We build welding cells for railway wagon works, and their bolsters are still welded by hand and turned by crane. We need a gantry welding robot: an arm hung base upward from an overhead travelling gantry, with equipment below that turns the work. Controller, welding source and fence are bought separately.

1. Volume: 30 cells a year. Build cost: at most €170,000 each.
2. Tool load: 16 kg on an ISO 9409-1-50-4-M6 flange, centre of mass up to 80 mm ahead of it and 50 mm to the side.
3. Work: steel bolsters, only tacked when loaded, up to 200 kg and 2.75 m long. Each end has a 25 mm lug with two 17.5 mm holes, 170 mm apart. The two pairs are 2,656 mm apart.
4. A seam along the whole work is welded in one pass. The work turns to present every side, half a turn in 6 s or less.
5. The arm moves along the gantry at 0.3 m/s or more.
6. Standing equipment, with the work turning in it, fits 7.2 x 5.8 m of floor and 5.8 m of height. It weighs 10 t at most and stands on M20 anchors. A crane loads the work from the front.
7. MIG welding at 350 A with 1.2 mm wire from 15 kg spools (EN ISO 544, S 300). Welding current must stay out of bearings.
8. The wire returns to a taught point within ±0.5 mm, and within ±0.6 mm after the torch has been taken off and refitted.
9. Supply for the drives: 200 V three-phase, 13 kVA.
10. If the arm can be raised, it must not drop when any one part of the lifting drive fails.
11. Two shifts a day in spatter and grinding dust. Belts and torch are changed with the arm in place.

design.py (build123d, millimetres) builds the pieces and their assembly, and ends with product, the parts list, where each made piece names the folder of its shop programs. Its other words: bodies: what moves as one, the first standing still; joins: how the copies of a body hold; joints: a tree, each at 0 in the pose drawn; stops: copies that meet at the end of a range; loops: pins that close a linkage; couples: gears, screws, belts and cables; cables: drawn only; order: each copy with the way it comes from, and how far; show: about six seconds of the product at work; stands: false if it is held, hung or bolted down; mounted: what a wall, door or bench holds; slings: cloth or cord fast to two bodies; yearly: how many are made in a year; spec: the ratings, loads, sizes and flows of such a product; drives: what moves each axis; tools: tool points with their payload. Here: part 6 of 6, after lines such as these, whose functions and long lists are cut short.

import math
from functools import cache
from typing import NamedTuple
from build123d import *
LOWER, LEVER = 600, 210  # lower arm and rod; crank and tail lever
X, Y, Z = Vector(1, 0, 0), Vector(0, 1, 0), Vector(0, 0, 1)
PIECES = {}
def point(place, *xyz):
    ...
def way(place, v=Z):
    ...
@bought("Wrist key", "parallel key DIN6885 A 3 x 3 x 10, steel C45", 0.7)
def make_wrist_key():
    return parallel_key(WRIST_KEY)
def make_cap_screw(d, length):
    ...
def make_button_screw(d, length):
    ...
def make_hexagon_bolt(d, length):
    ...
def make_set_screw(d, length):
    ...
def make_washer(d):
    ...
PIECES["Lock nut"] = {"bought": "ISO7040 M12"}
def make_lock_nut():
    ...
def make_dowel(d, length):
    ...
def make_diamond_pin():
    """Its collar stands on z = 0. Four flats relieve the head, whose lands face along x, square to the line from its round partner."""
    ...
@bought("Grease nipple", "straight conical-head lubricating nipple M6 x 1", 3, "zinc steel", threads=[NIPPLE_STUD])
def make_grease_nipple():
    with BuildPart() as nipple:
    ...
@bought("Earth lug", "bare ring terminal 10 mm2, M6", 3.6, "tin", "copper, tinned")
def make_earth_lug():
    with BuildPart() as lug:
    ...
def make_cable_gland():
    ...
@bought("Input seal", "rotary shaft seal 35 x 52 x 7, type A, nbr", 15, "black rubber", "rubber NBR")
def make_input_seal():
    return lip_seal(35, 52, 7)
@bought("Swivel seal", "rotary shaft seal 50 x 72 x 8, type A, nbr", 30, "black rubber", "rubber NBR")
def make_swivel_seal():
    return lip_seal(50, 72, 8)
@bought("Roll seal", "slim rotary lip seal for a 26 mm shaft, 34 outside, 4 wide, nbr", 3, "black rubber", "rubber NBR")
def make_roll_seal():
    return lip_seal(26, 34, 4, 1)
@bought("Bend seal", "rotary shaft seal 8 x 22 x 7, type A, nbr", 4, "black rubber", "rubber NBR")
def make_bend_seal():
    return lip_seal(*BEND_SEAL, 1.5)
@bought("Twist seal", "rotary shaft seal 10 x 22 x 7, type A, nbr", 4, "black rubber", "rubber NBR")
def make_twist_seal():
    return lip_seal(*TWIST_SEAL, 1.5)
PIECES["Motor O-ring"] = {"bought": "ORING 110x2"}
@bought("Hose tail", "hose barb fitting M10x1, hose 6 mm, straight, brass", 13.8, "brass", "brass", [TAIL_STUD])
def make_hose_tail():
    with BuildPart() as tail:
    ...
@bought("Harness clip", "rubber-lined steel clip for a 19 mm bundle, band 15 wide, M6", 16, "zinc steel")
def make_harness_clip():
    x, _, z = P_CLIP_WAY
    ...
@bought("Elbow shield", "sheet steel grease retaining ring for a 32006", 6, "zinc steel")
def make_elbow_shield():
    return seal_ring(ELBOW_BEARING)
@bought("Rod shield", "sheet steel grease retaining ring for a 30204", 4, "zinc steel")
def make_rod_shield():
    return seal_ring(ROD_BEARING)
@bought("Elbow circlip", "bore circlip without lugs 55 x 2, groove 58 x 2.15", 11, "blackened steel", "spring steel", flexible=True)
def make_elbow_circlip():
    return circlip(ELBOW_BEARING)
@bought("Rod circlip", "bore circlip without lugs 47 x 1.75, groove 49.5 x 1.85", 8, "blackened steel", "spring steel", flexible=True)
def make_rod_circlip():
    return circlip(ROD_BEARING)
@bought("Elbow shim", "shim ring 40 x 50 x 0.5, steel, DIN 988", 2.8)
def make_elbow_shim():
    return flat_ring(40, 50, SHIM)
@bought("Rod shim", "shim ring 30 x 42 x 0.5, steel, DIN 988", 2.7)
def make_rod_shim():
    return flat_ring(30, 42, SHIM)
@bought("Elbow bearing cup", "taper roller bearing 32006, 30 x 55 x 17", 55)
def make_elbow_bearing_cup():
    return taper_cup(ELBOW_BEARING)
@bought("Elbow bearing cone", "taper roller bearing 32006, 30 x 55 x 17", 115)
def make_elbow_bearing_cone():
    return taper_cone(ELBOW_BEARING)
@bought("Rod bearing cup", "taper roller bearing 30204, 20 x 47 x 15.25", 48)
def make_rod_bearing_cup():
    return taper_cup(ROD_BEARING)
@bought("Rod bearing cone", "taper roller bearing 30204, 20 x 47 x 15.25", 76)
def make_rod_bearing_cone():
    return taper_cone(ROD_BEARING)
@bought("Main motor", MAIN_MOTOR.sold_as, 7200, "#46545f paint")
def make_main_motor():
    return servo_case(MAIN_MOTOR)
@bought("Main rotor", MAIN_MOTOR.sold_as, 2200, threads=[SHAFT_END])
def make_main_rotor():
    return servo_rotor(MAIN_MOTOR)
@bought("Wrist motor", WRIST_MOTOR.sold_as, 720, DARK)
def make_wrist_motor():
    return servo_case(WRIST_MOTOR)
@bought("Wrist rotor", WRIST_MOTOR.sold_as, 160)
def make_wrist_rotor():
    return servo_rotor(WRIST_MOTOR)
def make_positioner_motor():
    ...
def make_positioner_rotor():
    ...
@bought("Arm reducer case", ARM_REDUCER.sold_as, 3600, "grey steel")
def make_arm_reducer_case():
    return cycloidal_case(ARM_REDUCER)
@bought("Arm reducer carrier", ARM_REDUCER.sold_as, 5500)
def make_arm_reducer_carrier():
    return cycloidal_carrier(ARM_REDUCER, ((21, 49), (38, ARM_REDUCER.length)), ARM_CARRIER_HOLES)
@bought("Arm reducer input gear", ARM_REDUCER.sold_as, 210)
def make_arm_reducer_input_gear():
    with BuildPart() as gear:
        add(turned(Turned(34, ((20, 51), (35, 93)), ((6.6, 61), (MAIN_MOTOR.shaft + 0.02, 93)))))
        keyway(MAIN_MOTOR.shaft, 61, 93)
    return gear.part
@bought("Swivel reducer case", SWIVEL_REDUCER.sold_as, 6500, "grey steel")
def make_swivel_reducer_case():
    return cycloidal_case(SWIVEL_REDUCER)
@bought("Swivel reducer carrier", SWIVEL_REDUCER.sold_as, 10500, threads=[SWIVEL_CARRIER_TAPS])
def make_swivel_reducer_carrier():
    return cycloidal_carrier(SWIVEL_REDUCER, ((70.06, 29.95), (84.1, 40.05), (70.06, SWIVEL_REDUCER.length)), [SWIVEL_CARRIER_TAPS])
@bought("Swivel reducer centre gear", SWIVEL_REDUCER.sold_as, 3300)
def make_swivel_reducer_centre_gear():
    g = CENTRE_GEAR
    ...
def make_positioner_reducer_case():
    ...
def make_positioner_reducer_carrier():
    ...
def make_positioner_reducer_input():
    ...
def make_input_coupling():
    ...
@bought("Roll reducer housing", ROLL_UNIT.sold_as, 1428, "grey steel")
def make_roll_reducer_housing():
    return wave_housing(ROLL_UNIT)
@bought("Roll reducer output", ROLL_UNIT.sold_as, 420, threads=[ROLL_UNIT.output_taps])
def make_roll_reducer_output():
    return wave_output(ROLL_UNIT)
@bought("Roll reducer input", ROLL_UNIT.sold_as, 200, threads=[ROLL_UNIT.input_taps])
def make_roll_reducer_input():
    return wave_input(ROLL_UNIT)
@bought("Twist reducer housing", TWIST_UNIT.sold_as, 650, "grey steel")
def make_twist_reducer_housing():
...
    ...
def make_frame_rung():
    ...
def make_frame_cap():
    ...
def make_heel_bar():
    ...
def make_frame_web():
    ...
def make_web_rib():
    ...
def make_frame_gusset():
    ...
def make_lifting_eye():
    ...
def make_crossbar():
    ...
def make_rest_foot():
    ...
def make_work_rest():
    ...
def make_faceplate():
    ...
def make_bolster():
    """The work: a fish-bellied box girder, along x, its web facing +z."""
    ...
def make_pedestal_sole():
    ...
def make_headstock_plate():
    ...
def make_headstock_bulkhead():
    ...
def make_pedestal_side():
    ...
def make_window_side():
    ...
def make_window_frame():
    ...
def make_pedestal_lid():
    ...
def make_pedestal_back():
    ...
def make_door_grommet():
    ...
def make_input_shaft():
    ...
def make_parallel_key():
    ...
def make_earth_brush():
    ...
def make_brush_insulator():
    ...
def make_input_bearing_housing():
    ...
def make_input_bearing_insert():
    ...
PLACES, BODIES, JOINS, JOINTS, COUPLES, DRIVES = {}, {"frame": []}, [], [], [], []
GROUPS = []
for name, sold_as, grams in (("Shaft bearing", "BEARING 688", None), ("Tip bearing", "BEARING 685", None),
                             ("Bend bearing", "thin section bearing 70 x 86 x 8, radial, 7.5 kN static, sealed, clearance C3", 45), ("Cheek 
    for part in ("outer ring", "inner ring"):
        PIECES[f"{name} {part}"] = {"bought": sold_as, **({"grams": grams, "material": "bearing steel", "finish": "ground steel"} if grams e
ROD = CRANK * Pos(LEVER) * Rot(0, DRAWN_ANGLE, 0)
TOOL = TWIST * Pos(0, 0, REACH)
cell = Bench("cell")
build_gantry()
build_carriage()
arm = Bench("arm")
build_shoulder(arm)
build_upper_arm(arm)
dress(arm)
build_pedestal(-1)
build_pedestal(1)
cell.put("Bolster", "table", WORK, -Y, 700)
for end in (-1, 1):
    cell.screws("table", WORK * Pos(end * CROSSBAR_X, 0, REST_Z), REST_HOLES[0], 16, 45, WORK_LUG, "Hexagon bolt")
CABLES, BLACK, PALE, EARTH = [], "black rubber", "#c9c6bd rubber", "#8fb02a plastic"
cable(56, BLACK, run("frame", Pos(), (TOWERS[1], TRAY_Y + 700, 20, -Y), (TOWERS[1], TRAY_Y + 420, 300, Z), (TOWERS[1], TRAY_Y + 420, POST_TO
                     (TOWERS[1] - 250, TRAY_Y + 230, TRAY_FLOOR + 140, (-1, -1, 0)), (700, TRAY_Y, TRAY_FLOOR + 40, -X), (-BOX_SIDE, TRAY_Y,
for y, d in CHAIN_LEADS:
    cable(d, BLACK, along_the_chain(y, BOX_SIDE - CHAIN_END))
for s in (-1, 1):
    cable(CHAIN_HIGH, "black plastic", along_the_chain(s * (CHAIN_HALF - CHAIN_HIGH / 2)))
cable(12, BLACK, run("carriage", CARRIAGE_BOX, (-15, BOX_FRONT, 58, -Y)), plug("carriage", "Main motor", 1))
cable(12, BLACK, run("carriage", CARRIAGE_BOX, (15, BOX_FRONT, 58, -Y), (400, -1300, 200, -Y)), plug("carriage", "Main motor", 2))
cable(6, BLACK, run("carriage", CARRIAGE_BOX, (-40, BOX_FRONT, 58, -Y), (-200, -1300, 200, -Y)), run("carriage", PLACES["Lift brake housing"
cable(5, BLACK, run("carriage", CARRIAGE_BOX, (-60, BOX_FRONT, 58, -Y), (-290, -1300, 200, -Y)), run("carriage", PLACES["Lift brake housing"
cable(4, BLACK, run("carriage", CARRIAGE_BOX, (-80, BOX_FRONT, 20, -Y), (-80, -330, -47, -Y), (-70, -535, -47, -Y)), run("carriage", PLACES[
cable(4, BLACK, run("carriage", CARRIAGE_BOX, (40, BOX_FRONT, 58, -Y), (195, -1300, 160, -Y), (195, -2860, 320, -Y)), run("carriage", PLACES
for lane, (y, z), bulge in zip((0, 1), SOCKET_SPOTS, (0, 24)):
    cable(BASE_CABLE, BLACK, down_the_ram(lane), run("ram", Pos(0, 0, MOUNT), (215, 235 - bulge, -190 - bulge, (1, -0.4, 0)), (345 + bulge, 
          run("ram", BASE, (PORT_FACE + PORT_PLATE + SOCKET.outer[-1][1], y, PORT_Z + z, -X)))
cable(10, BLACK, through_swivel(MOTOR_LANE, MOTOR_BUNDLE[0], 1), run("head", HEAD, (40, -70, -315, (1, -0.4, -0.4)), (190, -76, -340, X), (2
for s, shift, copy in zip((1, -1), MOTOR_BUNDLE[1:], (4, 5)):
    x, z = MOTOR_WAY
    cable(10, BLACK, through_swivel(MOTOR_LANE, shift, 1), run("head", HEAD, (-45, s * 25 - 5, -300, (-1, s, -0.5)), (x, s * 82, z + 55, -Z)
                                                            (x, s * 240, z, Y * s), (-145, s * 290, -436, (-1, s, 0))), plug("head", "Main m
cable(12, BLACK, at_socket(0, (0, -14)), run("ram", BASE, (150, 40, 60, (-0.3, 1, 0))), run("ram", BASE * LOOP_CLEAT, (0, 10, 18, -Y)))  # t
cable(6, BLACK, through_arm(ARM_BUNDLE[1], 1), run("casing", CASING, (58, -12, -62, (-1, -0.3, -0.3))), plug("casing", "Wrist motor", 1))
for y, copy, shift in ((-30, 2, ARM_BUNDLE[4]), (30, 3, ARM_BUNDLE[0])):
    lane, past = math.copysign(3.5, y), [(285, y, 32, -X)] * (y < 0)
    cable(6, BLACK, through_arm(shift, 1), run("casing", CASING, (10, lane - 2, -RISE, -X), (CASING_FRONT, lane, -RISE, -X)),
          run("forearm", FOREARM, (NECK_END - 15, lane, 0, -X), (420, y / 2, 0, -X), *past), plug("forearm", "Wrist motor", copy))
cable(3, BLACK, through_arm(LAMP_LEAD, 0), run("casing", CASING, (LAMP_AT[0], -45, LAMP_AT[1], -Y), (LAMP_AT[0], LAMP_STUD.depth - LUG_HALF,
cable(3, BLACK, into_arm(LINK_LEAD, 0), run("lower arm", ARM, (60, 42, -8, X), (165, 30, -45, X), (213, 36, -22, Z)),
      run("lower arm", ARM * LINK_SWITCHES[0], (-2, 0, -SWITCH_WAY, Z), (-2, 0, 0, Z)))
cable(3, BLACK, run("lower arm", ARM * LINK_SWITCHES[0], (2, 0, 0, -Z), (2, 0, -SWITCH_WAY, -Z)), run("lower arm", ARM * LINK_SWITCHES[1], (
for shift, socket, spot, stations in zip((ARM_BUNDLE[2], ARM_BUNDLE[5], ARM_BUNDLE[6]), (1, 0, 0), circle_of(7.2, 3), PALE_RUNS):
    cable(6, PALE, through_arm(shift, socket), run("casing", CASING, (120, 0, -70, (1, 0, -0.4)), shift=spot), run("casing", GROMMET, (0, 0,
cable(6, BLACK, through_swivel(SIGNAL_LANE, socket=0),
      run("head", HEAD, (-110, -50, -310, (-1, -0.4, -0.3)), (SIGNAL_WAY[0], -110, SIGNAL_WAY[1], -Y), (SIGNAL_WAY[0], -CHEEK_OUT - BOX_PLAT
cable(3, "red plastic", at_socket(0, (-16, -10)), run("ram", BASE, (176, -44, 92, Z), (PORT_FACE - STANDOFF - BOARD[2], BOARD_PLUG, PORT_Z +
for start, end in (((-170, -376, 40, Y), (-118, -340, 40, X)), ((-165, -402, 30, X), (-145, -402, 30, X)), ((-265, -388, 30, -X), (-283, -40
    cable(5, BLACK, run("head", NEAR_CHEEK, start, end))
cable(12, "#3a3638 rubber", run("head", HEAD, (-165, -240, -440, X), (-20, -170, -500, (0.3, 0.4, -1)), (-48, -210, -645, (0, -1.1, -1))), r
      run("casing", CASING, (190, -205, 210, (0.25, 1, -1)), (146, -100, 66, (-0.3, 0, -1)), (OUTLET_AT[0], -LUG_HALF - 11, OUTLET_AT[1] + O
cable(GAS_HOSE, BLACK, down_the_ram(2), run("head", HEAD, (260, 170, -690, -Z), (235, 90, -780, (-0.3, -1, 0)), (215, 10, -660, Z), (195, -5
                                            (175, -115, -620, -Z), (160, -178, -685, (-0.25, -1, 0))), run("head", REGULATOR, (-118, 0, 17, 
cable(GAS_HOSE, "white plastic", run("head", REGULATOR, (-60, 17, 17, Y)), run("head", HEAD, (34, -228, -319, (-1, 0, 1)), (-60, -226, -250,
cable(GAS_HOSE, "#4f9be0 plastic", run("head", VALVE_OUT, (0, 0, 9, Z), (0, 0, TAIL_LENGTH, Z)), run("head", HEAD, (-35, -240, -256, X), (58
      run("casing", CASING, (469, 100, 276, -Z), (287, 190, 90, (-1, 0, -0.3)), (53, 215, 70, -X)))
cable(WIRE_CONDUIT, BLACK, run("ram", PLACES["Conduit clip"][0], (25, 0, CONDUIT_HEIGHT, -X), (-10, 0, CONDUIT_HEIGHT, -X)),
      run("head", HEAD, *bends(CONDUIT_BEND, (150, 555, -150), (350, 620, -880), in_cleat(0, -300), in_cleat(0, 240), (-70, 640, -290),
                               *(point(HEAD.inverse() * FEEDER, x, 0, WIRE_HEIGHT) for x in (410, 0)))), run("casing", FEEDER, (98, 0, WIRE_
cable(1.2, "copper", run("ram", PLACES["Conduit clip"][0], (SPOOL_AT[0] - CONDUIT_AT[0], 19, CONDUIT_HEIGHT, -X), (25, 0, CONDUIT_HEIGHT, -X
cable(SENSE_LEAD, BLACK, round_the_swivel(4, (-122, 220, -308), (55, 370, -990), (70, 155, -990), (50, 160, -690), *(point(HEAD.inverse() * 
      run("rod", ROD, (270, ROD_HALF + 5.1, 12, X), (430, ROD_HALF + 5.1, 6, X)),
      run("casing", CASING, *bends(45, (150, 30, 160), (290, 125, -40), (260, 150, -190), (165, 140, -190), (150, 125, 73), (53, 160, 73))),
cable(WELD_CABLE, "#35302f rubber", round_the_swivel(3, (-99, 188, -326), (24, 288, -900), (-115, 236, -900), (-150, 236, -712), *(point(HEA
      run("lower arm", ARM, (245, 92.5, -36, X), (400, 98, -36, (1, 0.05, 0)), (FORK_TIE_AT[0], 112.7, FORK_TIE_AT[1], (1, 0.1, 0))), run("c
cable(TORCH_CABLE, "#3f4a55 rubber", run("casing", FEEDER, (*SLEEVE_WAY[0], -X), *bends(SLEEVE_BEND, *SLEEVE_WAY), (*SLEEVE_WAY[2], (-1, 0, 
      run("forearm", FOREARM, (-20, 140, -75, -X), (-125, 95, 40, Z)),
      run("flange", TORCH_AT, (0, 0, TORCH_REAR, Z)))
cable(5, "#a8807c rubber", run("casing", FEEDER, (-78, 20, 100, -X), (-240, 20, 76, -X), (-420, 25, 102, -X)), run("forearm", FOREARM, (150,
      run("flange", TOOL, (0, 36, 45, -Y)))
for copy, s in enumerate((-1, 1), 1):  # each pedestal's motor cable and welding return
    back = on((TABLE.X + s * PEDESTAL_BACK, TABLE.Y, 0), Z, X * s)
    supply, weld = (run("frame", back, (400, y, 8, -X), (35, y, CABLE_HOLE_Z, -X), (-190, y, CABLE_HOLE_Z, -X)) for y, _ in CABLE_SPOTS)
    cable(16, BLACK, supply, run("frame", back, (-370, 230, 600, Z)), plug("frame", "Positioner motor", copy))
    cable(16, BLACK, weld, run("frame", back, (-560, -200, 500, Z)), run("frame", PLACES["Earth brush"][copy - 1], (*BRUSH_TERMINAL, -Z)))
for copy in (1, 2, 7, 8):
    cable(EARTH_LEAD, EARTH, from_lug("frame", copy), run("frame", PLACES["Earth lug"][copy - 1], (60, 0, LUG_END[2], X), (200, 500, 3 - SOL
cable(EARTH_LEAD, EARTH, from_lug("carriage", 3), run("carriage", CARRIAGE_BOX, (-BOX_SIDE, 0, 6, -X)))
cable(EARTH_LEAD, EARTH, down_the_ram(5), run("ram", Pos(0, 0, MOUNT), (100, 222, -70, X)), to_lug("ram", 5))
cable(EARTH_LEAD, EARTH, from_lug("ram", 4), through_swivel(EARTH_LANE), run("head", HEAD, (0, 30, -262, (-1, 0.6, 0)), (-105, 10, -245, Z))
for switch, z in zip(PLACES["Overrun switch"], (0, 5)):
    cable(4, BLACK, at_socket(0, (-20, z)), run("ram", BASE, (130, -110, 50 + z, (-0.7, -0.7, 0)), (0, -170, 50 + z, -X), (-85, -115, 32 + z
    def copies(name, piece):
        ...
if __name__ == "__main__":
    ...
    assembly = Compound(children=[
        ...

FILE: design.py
        *copies("Gauge", make_gauge()),  # Gauge
        *copies("Feeder shelf", make_feeder_shelf()),  # Feeder shelf
        *copies("Wire feeder", make_wire_feeder()),  # Wire feeder
        *copies("Cable post", make_cable_post()),  # Cable post
        *copies("Torch cable clip", make_torch_cable_clip()),  # Torch cable clip
        *copies("Torch cable sleeve", make_torch_cable_sleeve()),  # Torch cable sleeve
        *copies("Shock sensor", make_shock_sensor()),  # Shock sensor
        *copies("Torch arm", make_torch_arm()),  # Torch arm
        *copies("Diamond pin", make_diamond_pin()),  # Diamond pin
        *copies("Torch clamp", make_torch_clamp()),  # Torch clamp
        *copies("Torch body", make_torch_body()),  # Torch body
        *copies("Torch neck", make_torch_neck()),  # Torch neck
        *copies("Torch nozzle", make_torch_nozzle()),  # Torch nozzle
        *copies("Pedestal sole", make_pedestal_sole()),  # Pedestal sole
        *copies("Headstock plate", make_headstock_plate()),  # Headstock plate
        *copies("Headstock bulkhead", make_headstock_bulkhead()),  # Headstock bulkhead
        *copies("Pedestal side", make_pedestal_side()),  # Pedestal side
        *copies("Window side", make_window_side()),  # Window side
        *copies("Window frame", make_window_frame()),  # Window frame
        *copies("Brush insulator", make_brush_insulator()),  # Brush insulator
        *copies("Earth brush", make_earth_brush()),  # Earth brush
        *copies("Positioner motor", make_positioner_motor()),  # Positioner motor
        *copies("Positioner rotor", make_positioner_rotor()),  # Positioner rotor
        *copies("Washer M12", make_washer(12)),  # Washer M12
        *copies("Lock nut", make_lock_nut()),  # Lock nut
        *copies("Positioner reducer case", make_positioner_reducer_case()),  # Positioner reducer case
        *copies("Positioner reducer carrier", make_positioner_reducer_carrier()),  # Positioner reducer carrier
        *copies("Positioner reducer input", make_positioner_reducer_input()),  # Positioner reducer input
        *copies("Input bearing housing", make_input_bearing_housing()),  # Input bearing housing
        *copies("Input bearing insert", make_input_bearing_insert()),  # Input bearing insert
        *copies("Parallel key", make_parallel_key()),  # Parallel key
        *copies("Input shaft", make_input_shaft()),  # Input shaft
        *copies("Input coupling", make_input_coupling()),  # Input coupling
        *copies("Positioner motor pulley", make_positioner_motor_pulley()),  # Positioner motor pulley
        *copies("Positioner pulley", make_positioner_pulley()),  # Positioner pulley
        *copies("Positioner belt", make_positioner_belt()),  # Positioner belt
        *copies("Cable gland", make_cable_gland()),  # Cable gland
        *copies("Pedestal back", make_pedestal_back()),  # Pedestal back
        *copies("Door grommet", make_door_grommet()),  # Door grommet
        *copies("Pedestal lid", make_pedestal_lid()),  # Pedestal lid
        *copies("Faceplate", make_faceplate()),  # Faceplate
        *copies("Frame plate", make_frame_plate()),  # Frame plate
        *copies("Frame leg", make_frame_leg()),  # Frame leg
        *copies("Frame arm", make_frame_arm()),  # Frame arm
        *copies("Frame cap", make_frame_cap()),  # Frame cap
        *copies("Frame brace", make_frame_brace()),  # Frame brace
        *copies("Frame rung", make_frame_rung()),  # Frame rung
        *copies("Heel bar", make_heel_bar()),  # Heel bar
        *copies("Frame web", make_frame_web()),  # Frame web
        *copies("Web rib", make_web_rib()),  # Web rib
        *copies("Crossbar", make_crossbar()),  # Crossbar
        *copies("Frame gusset", make_frame_gusset()),  # Frame gusset
        *copies("Rest foot", make_rest_foot()),  # Rest foot
        *copies("Work rest", make_work_rest()),  # Work rest
        *copies("Lifting eye", make_lifting_eye()),  # Lifting eye
        *copies("Bolster", make_bolster()),  # Bolster
        *copies("Button screw M4x12", make_button_screw(4, 12)),  # Button screw M4x12
        *copies("Cap screw M3x6", make_cap_screw(3, 6)),  # Cap screw M3x6
        *copies("Cap screw M3x8", make_cap_screw(3, 8)),  # Cap screw M3x8
        *copies("Cap screw M3x10", make_cap_screw(3, 10)),  # Cap screw M3x10
        *copies("Cap screw M3x12", make_cap_screw(3, 12)),  # Cap screw M3x12
        *copies("Cap screw M3x25", make_cap_screw(3, 25)),  # Cap screw M3x25
        *copies("Cap screw M4x8", make_cap_screw(4, 8)),  # Cap screw M4x8
        *copies("Cap screw M4x10", make_cap_screw(4, 10)),  # Cap screw M4x10
        *copies("Cap screw M4x12", make_cap_screw(4, 12)),  # Cap screw M4x12
        *copies("Cap screw M4x16", make_cap_screw(4, 16)),  # Cap screw M4x16
        *copies("Cap screw M4x25", make_cap_screw(4, 25)),  # Cap screw M4x25
        *copies("Cap screw M5x12", make_cap_screw(5, 12)),  # Cap screw M5x12
        *copies("Cap screw M5x16", make_cap_screw(5, 16)),  # Cap screw M5x16
        *copies("Cap screw M5x20", make_cap_screw(5, 20)),  # Cap screw M5x20
        *copies("Cap screw M6x12", make_cap_screw(6, 12)),  # Cap screw M6x12
        *copies("Cap screw M6x16", make_cap_screw(6, 16)),  # Cap screw M6x16
        *copies("Cap screw M6x20", make_cap_screw(6, 20)),  # Cap screw M6x20
        *copies("Cap screw M6x25", make_cap_screw(6, 25)),  # Cap screw M6x25
        *copies("Cap screw M6x30", make_cap_screw(6, 30)),  # Cap screw M6x30
        *copies("Cap screw M6x40", make_cap_screw(6, 40)),  # Cap screw M6x40
        *copies("Cap screw M6x45", make_cap_screw(6, 45)),  # Cap screw M6x45
        *copies("Cap screw M6x60", make_cap_screw(6, 60)),  # Cap screw M6x60
        *copies("Cap screw M6x70", make_cap_screw(6, 70)),  # Cap screw M6x70
        *copies("Cap screw M6x80", make_cap_screw(6, 80)),  # Cap screw M6x80

        *copies("Cap screw M8x16", make_cap_screw(8, 16)),  # Cap screw M8x16
        *copies("Cap screw M8x20", make_cap_screw(8, 20)),  # Cap screw M8x20
        *copies("Cap screw M8x25", make_cap_screw(8, 25)),  # Cap screw M8x25
        *copies("Cap screw M8x30", make_cap_screw(8, 30)),  # Cap screw M8x30
        *copies("Cap screw M8x35", make_cap_screw(8, 35)),  # Cap screw M8x35
        *copies("Cap screw M8x40", make_cap_screw(8, 40)),  # Cap screw M8x40
        *copies("Cap screw M8x75", make_cap_screw(8, 75)),  # Cap screw M8x75
        *copies("Cap screw M10x25", make_cap_screw(10, 25)),  # Cap screw M10x25
        *copies("Cap screw M10x30", make_cap_screw(10, 30)),  # Cap screw M10x30
        *copies("Cap screw M10x40", make_cap_screw(10, 40)),  # Cap screw M10x40
        *copies("Cap screw M10x45", make_cap_screw(10, 45)),  # Cap screw M10x45
        *copies("Cap screw M10x50", make_cap_screw(10, 50)),  # Cap screw M10x50
        *copies("Cap screw M10x60", make_cap_screw(10, 60)),  # Cap screw M10x60
        *copies("Cap screw M12x30", make_cap_screw(12, 30)),  # Cap screw M12x30
        *copies("Cap screw M12x35", make_cap_screw(12, 35)),  # Cap screw M12x35
        *copies("Cap screw M12x40", make_cap_screw(12, 40)),  # Cap screw M12x40
        *copies("Cap screw M12x60", make_cap_screw(12, 60)),  # Cap screw M12x60
        *copies("Cap screw M12x70", make_cap_screw(12, 70)),  # Cap screw M12x70
        *copies("Cap screw M16x40", make_cap_screw(16, 40)),  # Cap screw M16x40
        *copies("Cap screw M16x50", make_cap_screw(16, 50)),  # Cap screw M16x50
        *copies("Cap screw M20x60", make_cap_screw(20, 60)),  # Cap screw M20x60
        *copies("Dowel 4x16", make_dowel(4, 16)),  # Dowel 4x16
        *copies("Dowel 6x12", make_dowel(6, 12)),  # Dowel 6x12
        *copies("Dowel 8x32", make_dowel(8, 32)),  # Dowel 8x32
        *copies("Dowel 10x32", make_dowel(10, 32)),  # Dowel 10x32
        *copies("Dowel 12x80", make_dowel(12, 80)),  # Dowel 12x80
        *copies("Hexagon bolt M16x40", make_hexagon_bolt(16, 40)),  # Hexagon bolt M16x40
        *copies("Hexagon bolt M16x45", make_hexagon_bolt(16, 45)),  # Hexagon bolt M16x45
        *copies("Set screw M3x6", make_set_screw(3, 6)),  # Set screw M3x6
        *copies("Set screw M4x5", make_set_screw(4, 5)),  # Set screw M4x5
        *copies("Set screw M6x6", make_set_screw(6, 6)),  # Set screw M6x6
        *copies("Set screw M8x8", make_set_screw(8, 8)),  # Set screw M8x8
        *copies("Set screw M10x30", make_set_screw(10, 30)),  # Set screw M10x30
        *copies("Set screw M16x40", make_set_screw(16, 40)),  # Set screw M16x40
    ])

product = {
    "name": "Gantry welding robot with a 16 kg parallel-link arm",
    "yearly": 30,

    "pieces": PIECES,
    "bodies": BODIES,
    "joins": JOINS,
    "joints": JOINTS,  # the bare axes' ranges; the controller also keeps the torch and its outside cables clear of arm, gantry and work
    "loops": [{"between": ["rod", "casing"], "at": point(ROD, LOWER, 0, 0), "axis": way(ROD, Y)}],
    "couples": COUPLES,
    "drives": DRIVES,
    "stops": [{"joint": "travel", "at": -TRAVEL, "between": ["Drive plate-1", "Buffer-1"]}, {"joint": "travel", "at": TRAVEL, "between": ["Drive plate-1", "Buffer-2"]},
              {"joint": "lift", "at": LIFT[0], "between": ["Buffer-6", "Buffer pad-1"]}, {"joint": "lift", "at": LIFT[1], "between": ["Ram stop-1", "Buffer-5"]}],
    "slings": [["Bellows-1", "ram", "carriage"], ["Bellows-2", "ram", "carriage"]],
    "tools": [{"on": "Tool flange-1", "at": TOOL.position, "payload_kg": 16}],
    # Supply, from the controller's cabinet and the welding source, which are left out:
    #   200 V three-phase, 13 kVA, behind a 50 A breaker, through ten servo amplifiers that each trip on their motor's overload;
    #   the stop buttons, the gate, the two overrun switches and the four limit switches open the amplifiers' contactor and drop all brakes
    #   24 V behind a 16 A fuse for the motors' brakes, the lift's safety brake, lamp, valve, relay and sensors
    #   5 V 2 A for the encoders, backed at 3.6 V: the arm's six by the battery board, the other four by a cell on each one's amplifier;
    #   the safety brake's encoder only counts, and needs no cell
    #   42 V 4 A for the wire feeder; welding current 350 A at 34 V, out by feeder and torch, back by frames, faceplates, brushes and their two cables
    #   earth, 10 mm2: a lug on each tower and pedestal, on the carriage, on the arm's base and from there to the head; and a core in each motor's cable
    # Each motor has one cable with power, earth, brake and screened encoder cores, from its own amplifier:
    #   travel and lift (1.5 mm2, 11 A, 28 A peak): tray box, energy chain, carriage box; so also the safety brake, its encoder (on screened cores) and the slides' limit switches
    #   swivel, shoulder and elbow (1.5 mm2, 11 A, 28 A peak, two pins a phase): base, cable tube
    #   roll, bend and twist (0.5 mm2, 5 A peak): base, cable tube, lower arm, harness guide, casing, roll liner
    #   headstock and tailstock (4 mm2, 24 A, 56 A peak; master and slave): along the floor into each pedestal
    # Base connector, 47 of 48 pins: three large motors 27, three small ones 18, feeder motor 2.
    # Signal connector, 50 of 52 pins: six encoders 30; at 24 V the overrun and link switches 6, the junction box on the head (gas valve,
    # touch sense unit, relay, outlet box) 8, the power lamp 2, the feeder's tacho 2, the shock sensor 2.
    # The welding source reads the arc's voltage at the feeder, by a sense lead beside the welding cable and along the rod.
    # The wire runs from the spool through 2.9 m of conduit, with 540 degrees of bends of 150 radius or more: 20 N at the feeder's rolls.
    "cables": CABLES,
    "order": GROUPS + cell.steps,
    "show": [{"move": {"travel": 250}, "seconds": 1, "steady": True},
             {"move": {"lift": 350, "travel": 480, "shoulder": 12, "elbow pivot": 12, "bend": 15, "roll": 25, "twist": -30}, "seconds": 1.4},
             {"move": {"travel": 0, "swivel": 114, "roll": -25, "twist": 30, "positioner": 12}, "seconds": 2.2},
             {"move": {"lift": 0, "shoulder": 0, "elbow pivot": 0, "bend": 0, "roll": 0, "twist": 0, "positioner": 0}, "seconds": 1.4},
             {"move": {"travel": -200}, "seconds": 1, "steady": True}],
    "stands": False,
    "mounted": ["Tower sole-1", "Tower sole-2", "Pedestal sole-1", "Pedestal sole-2"],  # on the building's M20 anchors
    "spec": {"grams": 8000000, "volts": 200, "watts": 13000,
             "loads": [{"on": "Tool flange-1", "newtons": 160}], "mates": [["Tool flange-1", "PCD 50"]]},
}
